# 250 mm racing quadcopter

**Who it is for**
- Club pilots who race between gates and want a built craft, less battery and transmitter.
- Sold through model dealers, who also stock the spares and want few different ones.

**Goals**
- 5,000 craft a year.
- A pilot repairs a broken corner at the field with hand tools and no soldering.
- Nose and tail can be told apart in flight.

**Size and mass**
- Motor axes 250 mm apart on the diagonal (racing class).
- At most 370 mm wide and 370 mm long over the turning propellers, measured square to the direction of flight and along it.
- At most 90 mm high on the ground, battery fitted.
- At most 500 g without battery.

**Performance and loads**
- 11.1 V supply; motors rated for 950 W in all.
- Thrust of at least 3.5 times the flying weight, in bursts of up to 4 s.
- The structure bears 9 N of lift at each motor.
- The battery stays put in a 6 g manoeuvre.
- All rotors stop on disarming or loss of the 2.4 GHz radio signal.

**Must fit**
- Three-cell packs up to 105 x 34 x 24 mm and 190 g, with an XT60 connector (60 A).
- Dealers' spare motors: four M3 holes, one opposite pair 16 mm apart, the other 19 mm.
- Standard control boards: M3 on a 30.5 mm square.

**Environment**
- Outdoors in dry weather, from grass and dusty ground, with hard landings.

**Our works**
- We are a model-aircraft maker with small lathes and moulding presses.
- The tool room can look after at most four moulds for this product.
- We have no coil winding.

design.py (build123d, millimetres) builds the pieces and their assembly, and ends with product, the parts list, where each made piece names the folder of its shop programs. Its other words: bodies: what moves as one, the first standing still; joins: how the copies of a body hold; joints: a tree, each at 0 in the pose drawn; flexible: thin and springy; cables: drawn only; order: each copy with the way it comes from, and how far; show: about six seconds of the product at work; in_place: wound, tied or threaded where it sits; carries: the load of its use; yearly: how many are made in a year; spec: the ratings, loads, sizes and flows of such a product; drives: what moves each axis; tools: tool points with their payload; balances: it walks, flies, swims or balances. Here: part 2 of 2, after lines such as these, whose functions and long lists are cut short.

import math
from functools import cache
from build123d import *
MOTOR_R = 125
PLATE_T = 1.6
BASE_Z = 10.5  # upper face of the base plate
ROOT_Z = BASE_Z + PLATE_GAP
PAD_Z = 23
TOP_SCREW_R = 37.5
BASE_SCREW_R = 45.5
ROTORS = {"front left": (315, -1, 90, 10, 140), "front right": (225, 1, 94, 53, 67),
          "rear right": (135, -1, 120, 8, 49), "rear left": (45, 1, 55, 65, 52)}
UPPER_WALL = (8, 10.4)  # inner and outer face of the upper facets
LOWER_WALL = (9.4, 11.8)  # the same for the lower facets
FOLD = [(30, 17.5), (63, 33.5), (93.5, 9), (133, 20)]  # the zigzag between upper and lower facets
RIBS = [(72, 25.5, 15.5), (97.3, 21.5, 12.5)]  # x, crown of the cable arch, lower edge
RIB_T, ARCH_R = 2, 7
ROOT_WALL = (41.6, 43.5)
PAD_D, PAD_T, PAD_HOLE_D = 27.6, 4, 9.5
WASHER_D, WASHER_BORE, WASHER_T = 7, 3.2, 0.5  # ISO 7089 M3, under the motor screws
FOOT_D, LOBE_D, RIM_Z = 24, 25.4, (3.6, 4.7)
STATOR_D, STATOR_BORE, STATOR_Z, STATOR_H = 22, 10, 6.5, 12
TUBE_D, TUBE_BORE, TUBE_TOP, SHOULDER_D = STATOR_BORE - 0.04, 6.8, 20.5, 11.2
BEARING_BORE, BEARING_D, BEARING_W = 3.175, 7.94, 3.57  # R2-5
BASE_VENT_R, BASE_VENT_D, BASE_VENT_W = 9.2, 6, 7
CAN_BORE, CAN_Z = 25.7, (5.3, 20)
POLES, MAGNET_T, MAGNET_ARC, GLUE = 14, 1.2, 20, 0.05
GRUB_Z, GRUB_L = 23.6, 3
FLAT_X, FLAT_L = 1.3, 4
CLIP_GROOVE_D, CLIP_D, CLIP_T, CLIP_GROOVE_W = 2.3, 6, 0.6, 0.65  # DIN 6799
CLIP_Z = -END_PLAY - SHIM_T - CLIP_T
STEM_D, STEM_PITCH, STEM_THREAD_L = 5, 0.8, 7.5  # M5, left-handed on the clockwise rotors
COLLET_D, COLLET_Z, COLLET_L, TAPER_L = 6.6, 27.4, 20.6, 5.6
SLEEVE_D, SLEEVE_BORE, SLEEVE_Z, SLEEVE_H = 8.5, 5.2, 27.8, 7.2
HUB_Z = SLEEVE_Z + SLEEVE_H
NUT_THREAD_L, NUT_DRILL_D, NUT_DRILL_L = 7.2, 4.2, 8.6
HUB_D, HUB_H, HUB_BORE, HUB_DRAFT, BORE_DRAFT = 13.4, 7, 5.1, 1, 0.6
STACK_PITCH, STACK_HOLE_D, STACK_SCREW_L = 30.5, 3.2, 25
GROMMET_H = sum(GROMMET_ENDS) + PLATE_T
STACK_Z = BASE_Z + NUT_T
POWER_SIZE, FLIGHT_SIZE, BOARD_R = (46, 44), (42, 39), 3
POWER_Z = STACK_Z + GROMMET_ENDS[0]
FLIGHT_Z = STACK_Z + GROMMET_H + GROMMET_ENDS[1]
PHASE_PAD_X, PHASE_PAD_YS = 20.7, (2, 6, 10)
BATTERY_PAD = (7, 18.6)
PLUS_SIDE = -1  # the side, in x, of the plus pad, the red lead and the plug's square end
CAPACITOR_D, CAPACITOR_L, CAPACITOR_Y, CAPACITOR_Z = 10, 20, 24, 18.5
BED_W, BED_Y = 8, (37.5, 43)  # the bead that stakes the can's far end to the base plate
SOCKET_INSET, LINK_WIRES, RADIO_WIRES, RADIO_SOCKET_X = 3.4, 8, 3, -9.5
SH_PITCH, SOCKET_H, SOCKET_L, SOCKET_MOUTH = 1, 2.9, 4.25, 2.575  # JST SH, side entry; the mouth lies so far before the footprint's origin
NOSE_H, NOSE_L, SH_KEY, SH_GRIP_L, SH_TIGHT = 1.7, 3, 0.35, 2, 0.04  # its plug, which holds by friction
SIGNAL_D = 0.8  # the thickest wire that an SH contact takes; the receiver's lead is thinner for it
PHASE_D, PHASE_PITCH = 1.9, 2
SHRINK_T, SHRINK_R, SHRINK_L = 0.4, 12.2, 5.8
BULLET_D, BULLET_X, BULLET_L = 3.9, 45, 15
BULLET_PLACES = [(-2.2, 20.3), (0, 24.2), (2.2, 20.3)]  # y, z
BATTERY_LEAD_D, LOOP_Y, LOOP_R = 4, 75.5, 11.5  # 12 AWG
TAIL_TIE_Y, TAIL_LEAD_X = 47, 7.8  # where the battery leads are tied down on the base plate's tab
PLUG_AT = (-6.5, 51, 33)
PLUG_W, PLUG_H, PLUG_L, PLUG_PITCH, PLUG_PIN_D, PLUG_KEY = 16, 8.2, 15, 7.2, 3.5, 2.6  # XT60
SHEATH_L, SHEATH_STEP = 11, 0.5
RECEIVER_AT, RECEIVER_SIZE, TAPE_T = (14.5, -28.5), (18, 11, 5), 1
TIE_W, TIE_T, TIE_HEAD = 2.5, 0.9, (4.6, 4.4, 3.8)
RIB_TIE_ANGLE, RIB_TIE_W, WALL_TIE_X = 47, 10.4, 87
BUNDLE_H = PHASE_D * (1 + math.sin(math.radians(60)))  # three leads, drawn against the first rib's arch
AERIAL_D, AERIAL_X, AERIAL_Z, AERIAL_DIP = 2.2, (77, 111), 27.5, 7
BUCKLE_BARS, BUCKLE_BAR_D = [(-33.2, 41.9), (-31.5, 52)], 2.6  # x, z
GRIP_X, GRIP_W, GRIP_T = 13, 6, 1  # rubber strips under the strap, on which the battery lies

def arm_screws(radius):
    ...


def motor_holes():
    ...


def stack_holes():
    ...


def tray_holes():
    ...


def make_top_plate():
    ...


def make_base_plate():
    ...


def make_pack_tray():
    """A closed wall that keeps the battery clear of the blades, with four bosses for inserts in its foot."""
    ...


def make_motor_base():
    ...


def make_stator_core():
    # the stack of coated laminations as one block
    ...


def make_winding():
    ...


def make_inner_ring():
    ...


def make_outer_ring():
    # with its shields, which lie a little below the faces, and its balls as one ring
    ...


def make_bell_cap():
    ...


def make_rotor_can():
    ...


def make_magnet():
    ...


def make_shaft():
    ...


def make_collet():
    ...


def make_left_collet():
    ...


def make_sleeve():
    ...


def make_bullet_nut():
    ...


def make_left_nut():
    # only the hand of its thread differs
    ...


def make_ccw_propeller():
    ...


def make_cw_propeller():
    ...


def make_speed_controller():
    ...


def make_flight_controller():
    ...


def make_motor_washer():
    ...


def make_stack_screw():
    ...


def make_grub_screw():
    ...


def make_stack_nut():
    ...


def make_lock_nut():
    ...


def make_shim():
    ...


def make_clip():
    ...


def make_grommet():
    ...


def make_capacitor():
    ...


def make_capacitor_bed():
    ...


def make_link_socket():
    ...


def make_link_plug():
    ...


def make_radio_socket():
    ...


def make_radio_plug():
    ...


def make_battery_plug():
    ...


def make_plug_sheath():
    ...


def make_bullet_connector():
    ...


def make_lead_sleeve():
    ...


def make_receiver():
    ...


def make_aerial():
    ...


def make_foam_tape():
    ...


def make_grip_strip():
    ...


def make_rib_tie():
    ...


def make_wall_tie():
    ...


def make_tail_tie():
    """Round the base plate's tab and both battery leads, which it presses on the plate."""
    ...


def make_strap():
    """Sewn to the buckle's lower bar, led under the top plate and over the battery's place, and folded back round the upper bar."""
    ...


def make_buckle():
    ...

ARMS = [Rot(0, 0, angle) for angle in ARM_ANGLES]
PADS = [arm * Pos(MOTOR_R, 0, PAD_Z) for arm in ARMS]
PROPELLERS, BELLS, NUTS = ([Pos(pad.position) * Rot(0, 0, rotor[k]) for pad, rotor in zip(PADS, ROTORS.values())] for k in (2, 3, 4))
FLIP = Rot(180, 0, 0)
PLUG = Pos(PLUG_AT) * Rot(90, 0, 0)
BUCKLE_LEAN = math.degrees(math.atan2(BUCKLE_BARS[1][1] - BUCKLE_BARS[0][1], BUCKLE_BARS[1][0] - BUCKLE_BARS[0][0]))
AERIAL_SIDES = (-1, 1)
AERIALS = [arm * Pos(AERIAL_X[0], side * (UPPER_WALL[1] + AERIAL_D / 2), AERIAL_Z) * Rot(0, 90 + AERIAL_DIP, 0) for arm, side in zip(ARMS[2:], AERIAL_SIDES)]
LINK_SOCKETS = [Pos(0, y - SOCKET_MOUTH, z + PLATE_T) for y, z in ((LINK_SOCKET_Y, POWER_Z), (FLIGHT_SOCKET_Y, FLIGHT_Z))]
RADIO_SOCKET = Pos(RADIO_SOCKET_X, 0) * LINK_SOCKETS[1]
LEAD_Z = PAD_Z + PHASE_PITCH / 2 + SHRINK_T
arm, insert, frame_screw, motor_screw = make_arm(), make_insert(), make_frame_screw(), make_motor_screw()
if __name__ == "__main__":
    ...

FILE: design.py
    motor_base, stator_core, winding, lead_sleeve = make_motor_base(), make_stator_core(), make_winding(), make_lead_sleeve()
    inner_ring, outer_ring, shim, clip = make_inner_ring(), make_outer_ring(), make_shim(), make_clip()
    bell_cap, rotor_can, magnet, shaft, grub_screw = make_bell_cap(), make_rotor_can(), make_magnet(), make_shaft(), make_grub_screw()
    collet, sleeve, bullet_nut, cw_propeller, ccw_propeller = make_collet(), make_sleeve(), make_bullet_nut(), make_cw_propeller(), make_ccw_propeller()
    left_collet, left_nut, motor_washer = make_left_collet(), make_left_nut(), make_motor_washer()
    link_socket, link_plug, grip_strip = make_link_socket(), make_link_plug(), make_grip_strip()
    stack_screw, stack_nut, lock_nut, grommet = make_stack_screw(), make_stack_nut(), make_lock_nut(), make_grommet()
    bullet_connector, rib_tie, wall_tie, aerial = make_bullet_connector(), make_rib_tie(), make_wall_tie(), make_aerial()
    assembly = Compound(children=[
        Pos(0, 0, BASE_Z - PLATE_T) * make_base_plate(),  # Base plate-1
        Pos(0, 0, ROOT_Z) * make_top_plate(),  # Top plate-1
        *[place * arm for place in ARMS[:2]],  # White arm
        *[place * arm for place in ARMS[2:]],  # Red arm
        *[Pos(0, 0, ROOT_Z) * place * insert for place in arm_screws(TOP_SCREW_R)],  # Insert
        *[Pos(0, 0, BASE_Z) * place * FLIP * insert for place in arm_screws(BASE_SCREW_R)],  # Insert
        *[Pos(0, 0, ROOT_Z + PLATE_T) * place * FLIP * insert for place in tray_holes()],  # Insert
        *[Pos(0, 0, ROOT_Z + PLATE_T) * place * frame_screw for place in arm_screws(TOP_SCREW_R)],  # Frame screw
        *[Pos(0, 0, BASE_Z - PLATE_T) * place * FLIP * frame_screw for place in arm_screws(BASE_SCREW_R)],  # Frame screw
        *[Pos(0, 0, ROOT_Z) * place * FLIP * frame_screw for place in tray_holes()],  # Frame screw
        *[pad * motor_base for pad in PADS],  # Motor base
        *[pad * hole * Pos(0, 0, -PAD_T - WASHER_T) * motor_washer for pad in PADS for hole in motor_holes()],  # Motor washer
        *[pad * hole * Pos(0, 0, -PAD_T - WASHER_T) * FLIP * motor_screw for pad in PADS for hole in motor_holes()],  # Motor screw
        *[pad * Pos(0, 0, STATOR_Z) * stator_core for pad in PADS],  # Stator core
        *[pad * Pos(0, 0, STATOR_Z) * winding for pad in PADS],  # Stator winding
        *[pad * Pos(-SHRINK_R, 0, LEAD_Z - PAD_Z) * lead_sleeve for pad in PADS],  # Lead sleeve
        *[pad * Pos(0, 0, z) * outer_ring for pad in PADS for z in (0, TUBE_TOP - BEARING_W)],  # Bearing outer ring
        *[pad * Pos(0, 0, z) * inner_ring for pad in PADS for z in (0, TUBE_TOP - BEARING_W)],  # Bearing inner ring
        *[pad * Pos(0, 0, z) * shim for pad in PADS for z in (CLIP_Z + CLIP_T, TUBE_TOP)],  # Shim washer
        *[bell * shaft for bell in BELLS],  # Motor shaft
        *[bell * Pos(0, 0, CLIP_Z) * clip for bell in BELLS],  # Shaft clip
        *[bell * bell_cap for bell in BELLS],  # Bell cap
        *[bell * Pos(FLAT_X + GRUB_L, 0, GRUB_Z) * Rot(0, 90, 0) * grub_screw for bell in BELLS],  # Grub screw
        *[bell * Pos(0, 0, CAN_Z[0]) * rotor_can for bell in BELLS],  # Rotor can
        *[bell * Pos(0, 0, STATOR_Z) * Rot(0, 0, 360 * k / POLES - MAGNET_ARC / 2) * magnet for bell in BELLS for k in range(POLES)],  # Magnet
        *[bell * Pos(0, 0, COLLET_Z) * left_collet for bell in BELLS[::2]],  # Collet LH
        *[bell * Pos(0, 0, COLLET_Z) * collet for bell in BELLS[1::2]],  # Collet
        *[bell * Pos(0, 0, SLEEVE_Z) * sleeve for bell in BELLS],  # Collet sleeve
        *[place * Pos(0, 0, HUB_Z) * cw_propeller for place in PROPELLERS[::2]],  # Propeller CW
        *[place * Pos(0, 0, HUB_Z) * ccw_propeller for place in PROPELLERS[1::2]],  # Propeller CCW
        *[place * Pos(0, 0, HUB_Z + HUB_H) * left_nut for place in NUTS[::2]],  # Bullet nut LH
        *[place * Pos(0, 0, HUB_Z + HUB_H) * bullet_nut for place in NUTS[1::2]],  # Bullet nut
        *[Pos(0, 0, BASE_Z - PLATE_T) * hole * FLIP * stack_screw for hole in stack_holes()],  # Stack screw
        *[Pos(0, 0, BASE_Z) * hole * stack_nut for hole in stack_holes()],  # Stack nut
        *[Pos(0, 0, STACK_Z) * hole * grommet for hole in stack_holes()],  # Grommet
        *[Pos(0, 0, STACK_Z + 2 * GROMMET_H) * hole * FLIP * grommet for hole in stack_holes()],  # Grommet
        *[Pos(0, 0, STACK_Z + 2 * GROMMET_H) * hole * lock_nut for hole in stack_holes()],  # Lock nut
        Pos(0, 0, POWER_Z) * make_speed_controller(),  # Speed controller-1
        Pos(0, 0, FLIGHT_Z) * make_flight_controller(),  # Flight controller-1
        *[place * link_socket for place in LINK_SOCKETS],  # Link socket
        *[place * link_plug for place in LINK_SOCKETS],  # Link plug
        RADIO_SOCKET * make_radio_socket(),  # Radio socket-1
        RADIO_SOCKET * make_radio_plug(),  # Radio plug-1
        Pos(0, CAPACITOR_Y, CAPACITOR_Z) * Rot(-90, 0, 0) * make_capacitor(),  # Capacitor-1
        Pos(0, BED_Y[0], BASE_Z) * make_capacitor_bed(),  # Capacitor bed-1
        Pos(0, TAIL_TIE_Y) * make_tail_tie(),  # Tail tie-1
        PLUG * make_battery_plug(),  # Battery plug-1
        PLUG * make_plug_sheath(),  # Plug sheath-1
        *[place * Pos(BULLET_X, y, z) * Rot(0, 90, 0) * bullet_connector for place in ARMS for y, z in BULLET_PLACES],  # Bullet connector
        Pos(*RECEIVER_AT, BASE_Z) * make_foam_tape(),  # Foam tape-1
        Pos(*RECEIVER_AT, BASE_Z + TAPE_T) * make_receiver(),  # Receiver-1
        *[place * Pos(RIBS[0][0], 0, 0) * Rot(0, 0, RIB_TIE_ANGLE) * rib_tie for place in ARMS],  # Rib tie
        *[place * Pos(WALL_TIE_X, 0, 0) * Rot(0, 0, turn) * wall_tie for place, turn in zip(ARMS[2:], (-90, 90))],  # Wall tie
        *[place * aerial for place in AERIALS],  # Aerial
        *[Pos(side * GRIP_X, 0, ROOT_Z + PLATE_T) * grip_strip for side in (-1, 1)],  # Grip strip
        Pos(0, 0, ROOT_Z + PLATE_T) * make_pack_tray(),  # Pack tray-1
        make_strap(),  # Battery strap-1
        Pos(BUCKLE_BARS[0][0], 0, BUCKLE_BARS[0][1]) * Rot(0, -BUCKLE_LEAN, 0) * make_buckle(),  # Strap buckle-1
    ])


# ---------------------------------------------------------------- product
def copies(name, first, last=None):
    return [f"{name}-{k}" for k in range(first, (last or first) + 1)]


def share(name, k, each):
    """The copies of a piece that belong to drive k, which has so many of them."""
    return copies(name, (k - 1) * each + 1, k * each)


def spot(place, point, way=None):
    """A point of a cable, and its direction there, given in the coordinates of place."""
    at = (place * Pos(point)).position
    return ["frame", list(at)] + ([list(((place * Pos(Vector(point) + Vector(way))).position - at).normalized())] if way else [])


def cable(d, colour, *points):
    return {"d": d, "finish": f"{colour} rubber", "through": list(points)}


def phase_leads(arm):
    """Three leads from the winding to the bullet connectors, and three extensions from there to the speed controller."""
    leads, out = [], (arm * Pos(1, 0)).position
    sx, sy = math.copysign(1, out.X), math.copysign(1, out.Y)
    for k, (colour, (y, z)) in enumerate(zip(("black", "#f0b81e", "#d8402f"), BULLET_PLACES)):
        side = (k - 1) * PHASE_PITCH
        tied = RIBS[0][1] - (PHASE_D / 2 if k == 1 else BUNDLE_H - PHASE_D / 2)
        tail = MOTOR_R - BASE_VENT_R - math.sqrt((BASE_VENT_D / 2 - 0.3) ** 2 - side ** 2)
        leads.append(cable(PHASE_D, colour, spot(arm, (tail, side, LEAD_Z), (-1, 0, 0)), spot(arm, (MOTOR_R - SHRINK_R - SHRINK_L, side, LEAD_Z), (-1, 0, 0)),
                           spot(arm, (RIBS[1][0], side, RIBS[1][1] - 1.9), (-1, 0, -0.4)), spot(arm, (86, side, 20.5), (-1, 0, 0.25)),
                           *[spot(arm, (RIBS[0][0] + end * RIB_T, side / 2, tied), (-1, 0, 0)) for end in (1, -1)],
                           spot(arm, (BULLET_X + BULLET_L, y, z), (-1, 0, 0))))
        pad = (sx * PHASE_PAD_X, sy * PHASE_PAD_YS[1 + int((k - 1) * sx * sy)], POWER_Z + PLATE_T + PHASE_D / 2)
        leads.append(cable(PHASE_D, "black", spot(arm, (BULLET_X, y, z), (-1, 0, 0)), spot(arm, (ROOT_WALL[0] - 1, y, z), (-1, 0, 0)),
                           spot(Pos(), pad, (-0.75 * sx, -0.66 * sy, -0.4 * (k == 1)))))
    return leads


def battery_lead(side, colour):
    """From its pad down past the capacitor, under the tie on the base plate's tab, and up in a loop to the plug."""
    x, y, z = PLUG_AT
    x += side * PLUG_PITCH / 2
    high, low = POWER_Z + PLATE_T + BATTERY_LEAD_D / 2, BASE_Z + BATTERY_LEAD_D / 2
    run = [(BATTERY_PAD[0], BATTERY_PAD[1], high), (BATTERY_PAD[0], POWER_SIZE[1] / 2, high), *[(TAIL_LEAD_X, TAIL_TIE_Y + end * TIE_W, low) for end in (-1, 1)]]
    tail = side * BATTERY_LEAD_D * 0.6
    loop = [spot(Pos(tail + (x - tail) * part, LOOP_Y, low + LOOP_R) * Rot(45 * k, 0, 0), (0, 0, -LOOP_R), ((x - tail) * lean, LOOP_R, 0))
            for k, (part, lean) in enumerate(((0, 0), (0.15, 0.35), (0.5, 0.5), (0.85, 0.35), (1, 0)))]
    return cable(BATTERY_LEAD_D, colour, *[spot(Pos(), (side * u, v, w), (0, 1, 0)) for u, v, w in run], *loop,
                 spot(Pos(), (x, y + SHEATH_L, z), (0, -1, 0)), spot(Pos(), (x, y + 4, z), (0, -1, 0)))


def contact(socket, ways, k, way):
    """The wire of pin k + 1, at its contact and at the plug's back; way is -1 where it leaves the plug and 1 where it enters."""
    return [spot(socket, ((k - (ways - 1) / 2) * SH_PITCH, y, SOCKET_H / 2), (0, way, 0)) for y in (-SH_GRIP_L, 0)][::way]


def receiver_lead(k, colour):
    x, y = RECEIVER_AT
    step = (1 - k) * SH_PITCH
    return cable(SIGNAL_D, colour, *contact(RADIO_SOCKET, RADIO_WIRES, k, -1), spot(Pos(), (-12 - step, -33, 21), (-0.1, -1, -0.4)),
                 spot(Pos(), (-4, -41.5 - step, 19), (1, -0.1, -0.1)), spot(Pos(), (9, -41 - step, 17), (1, 0.1, -0.2)),
                 spot(Pos(), (x + 2 + step, y - RECEIVER_SIZE[1] / 2, BASE_Z + TAPE_T + RECEIVER_SIZE[2] / 2), (0, 1, 0)))


def link_wire(k):
    """One of the eight wires from the speed controller's plug up to the flight controller's."""
    low, high = LINK_SOCKETS
    radius = (high.position.Z - low.position.Z) / 2
    return cable(SIGNAL_D, ("black", "#b02820")[k == 1], *contact(low, LINK_WIRES, k, -1),
                 spot(low, ((k - (LINK_WIRES - 1) / 2) * SH_PITCH, -SH_GRIP_L - radius, SOCKET_H / 2 + radius), (0, 0, 1)), *contact(high, LINK_WIRES, k, 1))


def aerial_lead(arm, side, tip):
    """Sleeved coaxial lead from the receiver, over the stack and along a rear arm's wall."""
    x, y = RECEIVER_AT
    sx, wall = math.copysign(1, tip.position.X), side * (UPPER_WALL[1] + AERIAL_D / 2 + 0.8)
    x += 1.3 * sx - 6
    return cable(AERIAL_D, "#e8505a", spot(Pos(), (x, y + 1, BASE_Z + TAPE_T + RECEIVER_SIZE[2]), (0, 0, 1)), spot(Pos(), (x, y + 2, 25), (0, 0.3, 1)), spot(Pos(), (x, y + 14, 33.5), (0, 1, 0.1)),
                 spot(Pos(), (sx * 8, 14, 37), (sx * 0.3, 1, 0)), spot(arm, (40, wall, 33), (1, 0, -0.2)),
                 spot(arm, (FOLD[1][0], side * (LOWER_WALL[1] + AERIAL_D / 2 + 0.1), 29.3), (1, 0, -0.13)), spot(tip, (0, 0, 0), (0, 0, 1)))


def drive_steps(k):
    """One arm with its motor, built aside."""
    arm = f"White arm-{k}" if k < 3 else f"Red arm-{k - 2}"
    up, down, screws = {"from": [0, 0, 1]}, {"from": [0, 0, -1]}, share("Motor screw", k, 4)
    radial = lambda place, sign: list(((place * Pos(sign, 0)).position - place.position))
    return [{"group": f"bell {k}", "steps": [
                {"put": [f"Bell cap-{k}"]}, {"put": [f"Rotor can-{k}"], **down, "travel": 10},
                # Each magnet seats between two teeth of the cap. Once the glue has set, the bell is balanced to G6.3 with a dab of putty
                *[{"put": share("Magnet", k, POLES)[pole::2], **down, "travel": 20} for pole in (0, 1)]]},
            {"group": f"shaft {k}", "steps": [
                {"put": [f"Motor shaft-{k}"]}, {"put": [f"Shaft clip-{k}"], "from": radial(BELLS[k - 1], -1), "travel": 10},
                {"put": [f"Shim washer-{2 * k - 1}"], **up, "travel": 42}]},
            {"group": f"motor {k}", "steps": [
                {"put": [f"Motor base-{k}"]},
                {"put": [f"Bearing outer ring-{2 * k - 1}", f"Bearing inner ring-{2 * k - 1}"], **down, "travel": 8},
                {"put": [f"Bearing outer ring-{2 * k}", f"Bearing inner ring-{2 * k}"], **up, "travel": 8},
                {"put": [f"Stator core-{k}", f"Stator winding-{k}"], **up, "travel": 25},
                # The shaft goes in first and guides shim and bell. The grub screw is locked last, anywhere on its flat, so the end play is the feeler gauge's whatever the stack measures.
                {"put": [f"@shaft {k}"], **down, "travel": 42}, {"put": [f"Shim washer-{2 * k}"], **up, "travel": 20}, {"put": [f"@bell {k}"], **up, "travel": 36},
                {"put": [f"Grub screw-{k}"], "from": radial(BELLS[k - 1], 1), "travel": 15}]},
            # The motor screws come with their washers captive. At 0.2 N m each presses the nylon with 14 MPa.
            *[{"group": screw, "steps": [{"put": [screw]}, {"put": [washer], **up, "travel": 10}]} for screw, washer in zip(screws, share("Motor washer", k, 4))],
            {"group": f"arm {k}", "steps": [
                {"put": [arm]}, {"put": share("Insert", k, 2), **up, "travel": 8}, {"put": share("Insert", k + 4, 2), **down, "travel": 8},
                {"put": [f"@motor {k}"], **up, "travel": 10}, *[{"put": [f"@{screw}"], **down, "travel": 30} for screw in screws],
                {"put": [f"Lead sleeve-{k}"], "from": radial(ARMS[k - 1], -1), "travel": 4}]}]


def drive_joins(k):
    arm = f"White arm-{k}" if k < 3 else f"Red arm-{k - 2}"
    inserts, frame_screws = ([*share(name, k, 2), *share(name, k + 4, 2)] for name in ("Insert", "Frame screw"))
    return [*[[insert, arm, "press"] for insert in inserts],  # pushed in hot and held by their knurls
            *[[ring, f"Motor base-{k}", "press"] for ring in share("Bearing outer ring", k, 2)],  # with retaining compound
            [f"Rotor can-{k}", f"Bell cap-{k}", "press"],  # pressed and bonded
            [f"Stator core-{k}", f"Motor base-{k}", "glue"], *[[magnet, f"Rotor can-{k}", "glue"] for magnet in share("Magnet", k, POLES)],
            # medium threadlocker, which a key undoes
            *[[screw, f"Motor base-{k}", "glue"] for screw in share("Motor screw", k, 4)], [f"Grub screw-{k}", f"Bell cap-{k}", "glue"],
            *[[screw, insert, "glue"] for screw, insert in zip(frame_screws, inserts)],
            # The bullet nut, at 0.8 N m, draws the slit cone into the sleeve with 450 N. The taper locks itself, and its jaws hold 0.3 N m on the shaft.
            # The hub's face, pressed with 10 MPa, holds 0.45 N m, and 0.16 once it has settled, against the motor's 0.09; a hub that slips draws its nut tighter, on either hand of rotor.
            [COLLET_COPIES[k - 1], f"Motor shaft-{k}", "clamp"],  # a taper collet, with no screw across its slits
            [f"Rib tie-{k}", arm, "tie"]]  # a ratchet loop round rib and leads


DRIVES = range(1, 5)
PROPELLER_COPIES = ["Propeller CW-1", "Propeller CCW-1", "Propeller CW-2", "Propeller CCW-2"]
COLLET_COPIES, NUT_COPIES = ([f"{name}{hand}-{k}" for k in (1, 2) for hand in (" LH", "")] for name in ("Collet", "Bullet nut"))
VOLTS, BATTERY_KG = 11.1, 0.19
RPM = 2200 * VOLTS
THRUST, CLIMB_G = 9, 6  # newtons a rotor, and the load factor, with the throttle wide open
STATOR = "wound stator 2212, 12 slots, 6 turns, 2200 rpm/V, 11.1 V 21.5 A"
BEARING = "ball bearing R2-5ZZ 3.175 x 7.94 x 3.57"
STRAP = "hook-and-loop strap 20 x 200, rubber-faced, with buckle"
XT60 = "XT60H plug 60 A with sheath, for the 11.1 V battery"
STEM_THREAD = {"male": True, "d": STEM_D, "pitch": STEM_PITCH, "from": [0, 0, COLLET_L], "to": [0, 0, COLLET_L - STEM_THREAD_L]}
NUT_THREAD = {"male": False, "d": STEM_D, "pitch": STEM_PITCH, "from": [0, 0, 0], "to": [0, 0, NUT_THREAD_L]}

product = {
    "name": "250 mm X quadcopter",
    "yearly": 5000,
    "pieces": {
        "Base plate": {"folder": "base_plate", "material": "FR4", "finish": "#1d1e22 plastic"},
        "Top plate": {"folder": "top_plate", "material": "FR4", "finish": "#26282f plastic"},
        "White arm": {"folder": "arm", "material": "PA6-GF30", "finish": "#ececf0 plastic"},
        "Red arm": {"folder": "arm", "material": "PA6-GF30", "finish": "#dc2433 plastic"},
        "Pack tray": {"folder": "pack_tray", "material": "PA6-GF30", "finish": "#26282f plastic"},
        "Motor base": {"folder": "motor_base", "material": "aluminium 6061-T6", "finish": "#d98a1e anodised aluminium",
                       "threads": [{"male": False, "d": 3, "pitch": 0.5, "from": list(hole.position), "to": list((hole * Pos(0, 0, RIM_Z[1])).position)} for hole in motor_holes()]},
        "Bell cap": {"folder": "bell_cap", "material": "aluminium 6061-T6", "finish": "#d98a1e anodised aluminium"},
        "Rotor can": {"folder": "rotor_can", "material": "mild steel S235", "finish": "nickel"},
        "Motor shaft": {"folder": "motor_shaft", "material": "stainless steel 420", "finish": "stainless steel"},
        "Collet": {"folder": "collet", "material": "aluminium 6061-T6", "finish": "aluminium", "threads": [STEM_THREAD]},
        "Collet LH": {"folder": "collet_lh", "material": "aluminium 6061-T6", "finish": "aluminium", "threads": [{**STEM_THREAD, "left": True}]},
        "Collet sleeve": {"folder": "collet_sleeve", "material": "aluminium 6061-T6", "finish": "aluminium"},
        "Bullet nut": {"folder": "bullet_nut", "material": "aluminium 6061-T6", "finish": "aluminium", "threads": [NUT_THREAD]},
        "Bullet nut LH": {"folder": "bullet_nut_lh", "material": "aluminium 6061-T6", "finish": "aluminium", "threads": [{**NUT_THREAD, "left": True}]},
        "Propeller CW": {"folder": "propeller_cw", "material": "PC", "finish": "#0c0c10 plastic"},
        "Propeller CCW": {"folder": "propeller_ccw", "material": "PC", "finish": "#0c0c10 plastic"},
        "Speed controller": {"folder": "speed_controller", "material": "FR4", "finish": "black plastic"},
        "Flight controller": {"folder": "flight_controller", "material": "FR4", "finish": "black plastic"},
        "Stator core": {"bought": STATOR, "material": "electrical steel M270-35A", "finish": "dark grey paint", "grams": 14.5},
        "Stator winding": {"bought": STATOR, "material": "copper", "finish": "copper", "grams": 11.5},
        "Magnet": {"bought": "neodymium arc magnet N35SH 12 x 4.4 x 1.2", "finish": "nickel", "grams": 0.46},
        "Bearing outer ring": {"bought": BEARING, "material": "bearing steel 100Cr6", "finish": "steel", "grams": 0.55},
        "Bearing inner ring": {"bought": BEARING, "material": "bearing steel 100Cr6", "finish": "steel", "grams": 0.2},
        "Shim washer": {"bought": "brass shim washer 3.2 x 4.6 x 0.3", "material": "brass C260", "finish": "brass"},
        "Shaft clip": {"bought": "DIN6799 2.3"},
        "Grub screw": {"bought": "ISO4026 M3x3", "finish": "blackened steel"},
        "Motor screw": {"bought": "ISO4762 M3x8", "finish": "stainless steel"},
        "Motor washer": {"bought": "ISO7089 M3", "finish": "stainless steel"},
        "Frame screw": {"bought": "ISO4762 M2x6", "finish": "blackened steel"},
        "Insert": {"bought": "INSERT M2x4"},
        "Stack screw": {"bought": f"ISO7045 M3x{STACK_SCREW_L}", "finish": "blackened steel"},
        "Stack nut": {"bought": "ISO4032 M3"},
        "Lock nut": {"bought": "ISO10511 M3"},
        "Grommet": {"bought": "silicone damping grommet M3 for a 4 mm board hole", "material": "silicone", "finish": "#e8c020 rubber", "grams": 0.15},
        "Capacitor": {"bought": "electrolytic capacitor 1000 uF 25 V low ESR, 10 x 20", "finish": "black plastic", "grams": 2.6},
        "Capacitor bed": {"bought": "flexible polyurethane staking resin, one bead", "material": "resin", "finish": "black rubber", "grams": 0.2},
        "Link socket": {"bought": "JST SH socket SM08B-SRSS-TB, 8 ways, 1 A", "finish": "#e6dfc8 plastic", "grams": 0.15},
        "Link plug": {"bought": "JST SH plug SHR-08V-S-B with crimp contacts, 1 A", "finish": "white plastic", "grams": 0.1},
        "Radio socket": {"bought": "JST SH socket SM03B-SRSS-TB, 3 ways, 1 A", "finish": "#e6dfc8 plastic", "grams": 0.08},
        "Radio plug": {"bought": "JST SH plug SHR-03V-S-B with crimp contacts, 1 A", "finish": "white plastic", "grams": 0.05},
        "Battery plug": {"bought": XT60, "material": "PA6", "finish": "#f2b81c plastic", "grams": 3.6},  # one solid with its brass pins
        "Plug sheath": {"bought": XT60, "material": "PA6", "finish": "#8c8fa0 plastic", "grams": 0.8},
        "Bullet connector": {"bought": "2 mm bullet connector pair 25 A in heat-shrink", "finish": "black rubber", "grams": 0.7},
        "Lead sleeve": {"bought": "heat-shrink sleeve 6 mm", "material": "rubber", "finish": "black rubber", "grams": 0.05},
        "Receiver": {"bought": "2.4 GHz diversity receiver, serial output, 5 V 0.3 W", "finish": "black plastic", "grams": 2},
        "Aerial": {"bought": "2.4 GHz sleeve antenna on coaxial lead", "finish": "#e8505a rubber", "grams": 0.4},
        "Foam tape": {"bought": "double-sided foam tape 1 mm", "material": "foam", "finish": "black rubber", "grams": 0.05},
        "Rib tie": {"bought": "cable tie 2.5 x 100", "material": "PA6", "finish": "#e9e2ea plastic", "flexible": True, "grams": 0.2},
        "Wall tie": {"bought": "cable tie 2.5 x 80", "material": "PA6", "finish": "#e9e2ea plastic", "flexible": True, "grams": 0.2},
        "Tail tie": {"bought": "cable tie 2.5 x 150", "material": "PA6", "finish": "#e9e2ea plastic", "flexible": True, "grams": 0.3},
        "Grip strip": {"bought": "self-adhesive rubber grip tape 6 x 1, 20 long", "material": "rubber", "finish": "#26282f rubber", "grams": 0.15},
        "Battery strap": {"bought": STRAP, "material": "fabric", "finish": "#1b1b1f fabric", "grams": 3.5},
        "Strap buckle": {"bought": STRAP, "material": "acetal (POM)", "finish": "black plastic", "grams": 0.6},
    },
    "bodies": {"frame": ["Base plate-1"],
               **{f"{name} rotor": [f"{piece}-{k}" for piece in ("Bell cap", "Rotor can", "Motor shaft", "Grub screw", "Shaft clip", "Collet sleeve")]
                  + [COLLET_COPIES[k - 1], PROPELLER_COPIES[k - 1], NUT_COPIES[k - 1]]
                  + [*share("Magnet", k, POLES), *share("Bearing inner ring", k, 2), *share("Shim washer", k, 2)] for k, name in zip(DRIVES, ROTORS)}},
    "joins": [*[join for k in DRIVES for join in drive_joins(k)],
              # ratchet loops round wall and aerial
              ["Wall tie-1", "Red arm-1", "tie"], ["Wall tie-2", "Red arm-2", "tie"], ["Wall tie-1", "Aerial-1", "tie"], ["Wall tie-2", "Aerial-2", "tie"],
              ["Battery strap-1", "Top plate-1", "tie"],  # buckled round the plate's waist and closed by its hooks
              ["Tail tie-1", "Base plate-1", "tie"], *[[strip, "Top plate-1", "glue"] for strip in copies("Grip strip", 1, 2)],
              # the tray's inserts and screws are held like the arms'
              *[[insert, "Pack tray-1", "press"] for insert in copies("Insert", 17, 20)],
              *[[screw, insert, "glue"] for screw, insert in zip(copies("Frame screw", 17, 20), copies("Insert", 17, 20))],
              ["Capacitor-1", "Speed controller-1", "solder"], ["Capacitor-1", "Capacitor bed-1", "glue"], ["Capacitor bed-1", "Base plate-1", "glue"],
              ["Link socket-1", "Speed controller-1", "solder"], ["Link socket-2", "Flight controller-1", "solder"], ["Radio socket-1", "Flight controller-1", "solder"],
              ["Link plug-1", "Link socket-1", "press"], ["Link plug-2", "Link socket-2", "press"], ["Radio plug-1", "Radio socket-1", "press"],
              ["Foam tape-1", "Base plate-1", "glue"], ["Receiver-1", "Foam tape-1", "glue"]],
    "joints": [{"name": name, "type": "hinge", "on": "frame", "moves": f"{name} rotor", "at": list(pad.position), "axis": [0, 0, rotor[1]]}
               for (name, rotor), pad in zip(ROTORS.items(), PADS)],
    # 2200 rpm/V is 4.34 mN m/A; the speed is that without load. A hover with the battery takes 0.02 N m at 6850 rpm.
    "drives": [{"joint": name, "by": [f"Stator core-{k}", f"Rotor can-{k}"], "rated": 0.07, "peak": 0.09, "speed": 6 * RPM, "brake": False} for k, name in zip(DRIVES, ROTORS)],
    # The battery is sold separately: 105 x 34 x 24 at most. The tray's wall keeps it at least 3.3 mm from the blades' discs.
    # The strap, drawn to 20 N, presses it on the grip strips with 38 N and on its own rubber face with 42 N: it slips at some 80 N, over 40 times its weight.
    "tools": [{"on": "Top plate-1", "at": [0, 0, ROOT_Z + PLATE_T + GRIP_T], "payload_kg": BATTERY_KG}],
    "balances": True,  # it flies

    # VBAT, 11.1 V: battery, XT60 plug (red to its square end), two 12 AWG leads, speed controller with its capacitor. Leads and board bear 86 A in bursts.
    #   The battery gives 20 A in a hover and 65 A with all four motors at their peak, which is at three quarters duty.
    #   The flight controller reads the shunt, and eases the throttles to the plug's 60 A after 5 s
    #   The speed controller eases the motors by its own temperature; the limit is to be found by test
    #   Each motor, 21.5 A: three half bridges of the speed controller, three extensions, bullet connectors, three motor leads. Rotor position is read from the idle phase.
    #   The bullets mate in any order: each channel's sense of rotation is set in the speed controller before the propellers go on.
    # VBAT, 0.2 A, with four throttle signals and the current reading: eight-wire lead from speed controller to flight controller, with a keyed SH plug at each end.
    # 5 V, 0.8 A converter on the flight controller: receiver (three-way SH plug; red and black lead, signal on the yellow one) and the 3.3 V regulator. Its 9 V converter is spare.
    # 3.3 V: 0.15 A on the speed controller for four processors and the shunt's amplifier; 0.6 A on the flight controller for processor, sensors and log card.
    # Stop: the radio's disarm command, or loss of its signal, turns all bridges off; pulling the XT60 isolates the craft.
    # There is no switch or fuse; the flight controller watches the battery's voltage and current. The copper of both frame plates is dead in this build.
    "cables": [*[lead for place in ARMS for lead in phase_leads(place)], battery_lead(PLUS_SIDE, "#e03a30"), battery_lead(-PLUS_SIDE, "black"),
               *[receiver_lead(k, colour) for k, colour in enumerate(("black", "#f0c040", "#b02820"))], *[link_wire(k) for k in range(LINK_WIRES)],
               *[aerial_lead(*place) for place in zip(ARMS[2:], AERIAL_SIDES, AERIALS)]],
    "order": [*[step for k in DRIVES for step in drive_steps(k)],
              {"group": "speed controller", "steps": [{"put": ["Speed controller-1"]}, {"put": ["Link socket-1", "Capacitor-1"], "from": [0, 0, 1], "travel": 10},
                                                      {"put": copies("Grommet", 1, 4), "from": [0, 0, 1], "travel": 10}]},
              {"group": "flight controller", "steps": [{"put": ["Flight controller-1"]}, {"put": ["Link socket-2", "Radio socket-1"], "from": [0, 0, 1], "travel": 10},
                                                       {"put": copies("Grommet", 5, 8), "from": [0, 0, -1], "travel": 10}]},
              {"group": "base", "steps": [{"put": ["Base plate-1"]}, {"put": copies("Stack screw", 1, 4), "from": [0, 0, -1], "travel": 30},
                                          {"put": copies("Stack nut", 1, 4), "from": [0, 0, 1], "travel": 30}]},
              {"group": "tray", "steps": [{"put": ["Pack tray-1"]}, {"put": copies("Insert", 17, 20), "from": [0, 0, -1], "travel": 8}]},
              {"group": "top", "steps": [{"put": ["Top plate-1"]}, {"put": ["@tray"], "from": [0, 0, 1], "travel": 15},
                                         {"put": copies("Frame screw", 17, 20), "from": [0, 0, -1], "travel": 12}]},
              {"put": ["@base"]},
              {"put": ["@speed controller"], "from": [0, 0, 1], "travel": 30}, {"put": ["Capacitor bed-1"], "in_place": "poured"},
              {"put": ["Foam tape-1"], "from": [0, 0, 1], "travel": 30}, {"put": ["Receiver-1"], "from": [0, 0, 1], "travel": 30},
              *[{"put": [f"@arm {k}"], "from": [0, 0, 1], "travel": 40} for k in DRIVES],
              {"put": copies("Frame screw", 9, 16), "from": [0, 0, -1], "travel": 12},
              # The bullets are mated above the arm, on slack leads, and their extensions soldered while the speed controller's pads still lie open.
              *[{"put": [f"Bullet connector-{k + n}" for k in range(1, 13, 3)], "from": [0, 0, 1], "travel": 30} for n in (0, 2, 1)],
              {"put": ["@flight controller"], "from": [0, 0, 1], "travel": 25}, {"put": copies("Lock nut", 1, 4), "from": [0, 0, 1], "travel": 12},
              {"put": [*copies("Link plug", 1, 2), "Radio plug-1"], "from": [0, -1, 0], "travel": 8},
              {"put": copies("Aerial", 1, 2), "from": [0, 0, 1], "travel": 20},
              {"put": copies("Rib tie", 1, 4), "in_place": "tied"}, {"put": copies("Wall tie", 1, 2), "in_place": "tied"},
              {"put": ["Battery plug-1", "Plug sheath-1"], "from": [0, 1, 0], "travel": 40}, {"put": ["Tail tie-1"], "in_place": "tied"},
              {"put": ["@top"], "from": [0, 0, 1], "travel": 15}, {"put": copies("Frame screw", 1, 8), "from": [0, 0, 1], "travel": 12},
              {"put": copies("Grip strip", 1, 2), "from": [0, 0, 1], "travel": 10},
              {"put": ["Strap buckle-1"], "from": [-1, 0, 1], "travel": 20}, {"put": ["Battery strap-1"], "in_place": "threaded"},
              *[{"put": put, "from": [0, 0, 1], "travel": 25} for put in (COLLET_COPIES, copies("Collet sleeve", 1, 4), PROPELLER_COPIES, NUT_COPIES)]],
    "show": [{"move": dict(zip(ROTORS, turns)), "seconds": seconds, "steady": True}
             for turns, seconds in (((360,) * 4, 1.5), ((2160,) * 4, 2), ((3960, 3240, 3960, 3240), 1.5), ((4680,) * 4, 1.5))],
    "carries": [{"on": ["Top plate-1"], "newtons": BATTERY_KG * 9.8 * CLIMB_G}],
    "spec": {"grams": 460, "volts": VOLTS, "watts": 950,
             # the three blades lift alike, so their thrust reaches the nut along the axis
             "loads": [{"on": nut, "newtons": THRUST, "way": [0, 0, 1], "at": list((pad * Pos(0, 0, HUB_Z + HUB_H)).position)} for nut, pad in zip(NUT_COPIES, PADS)]},
}
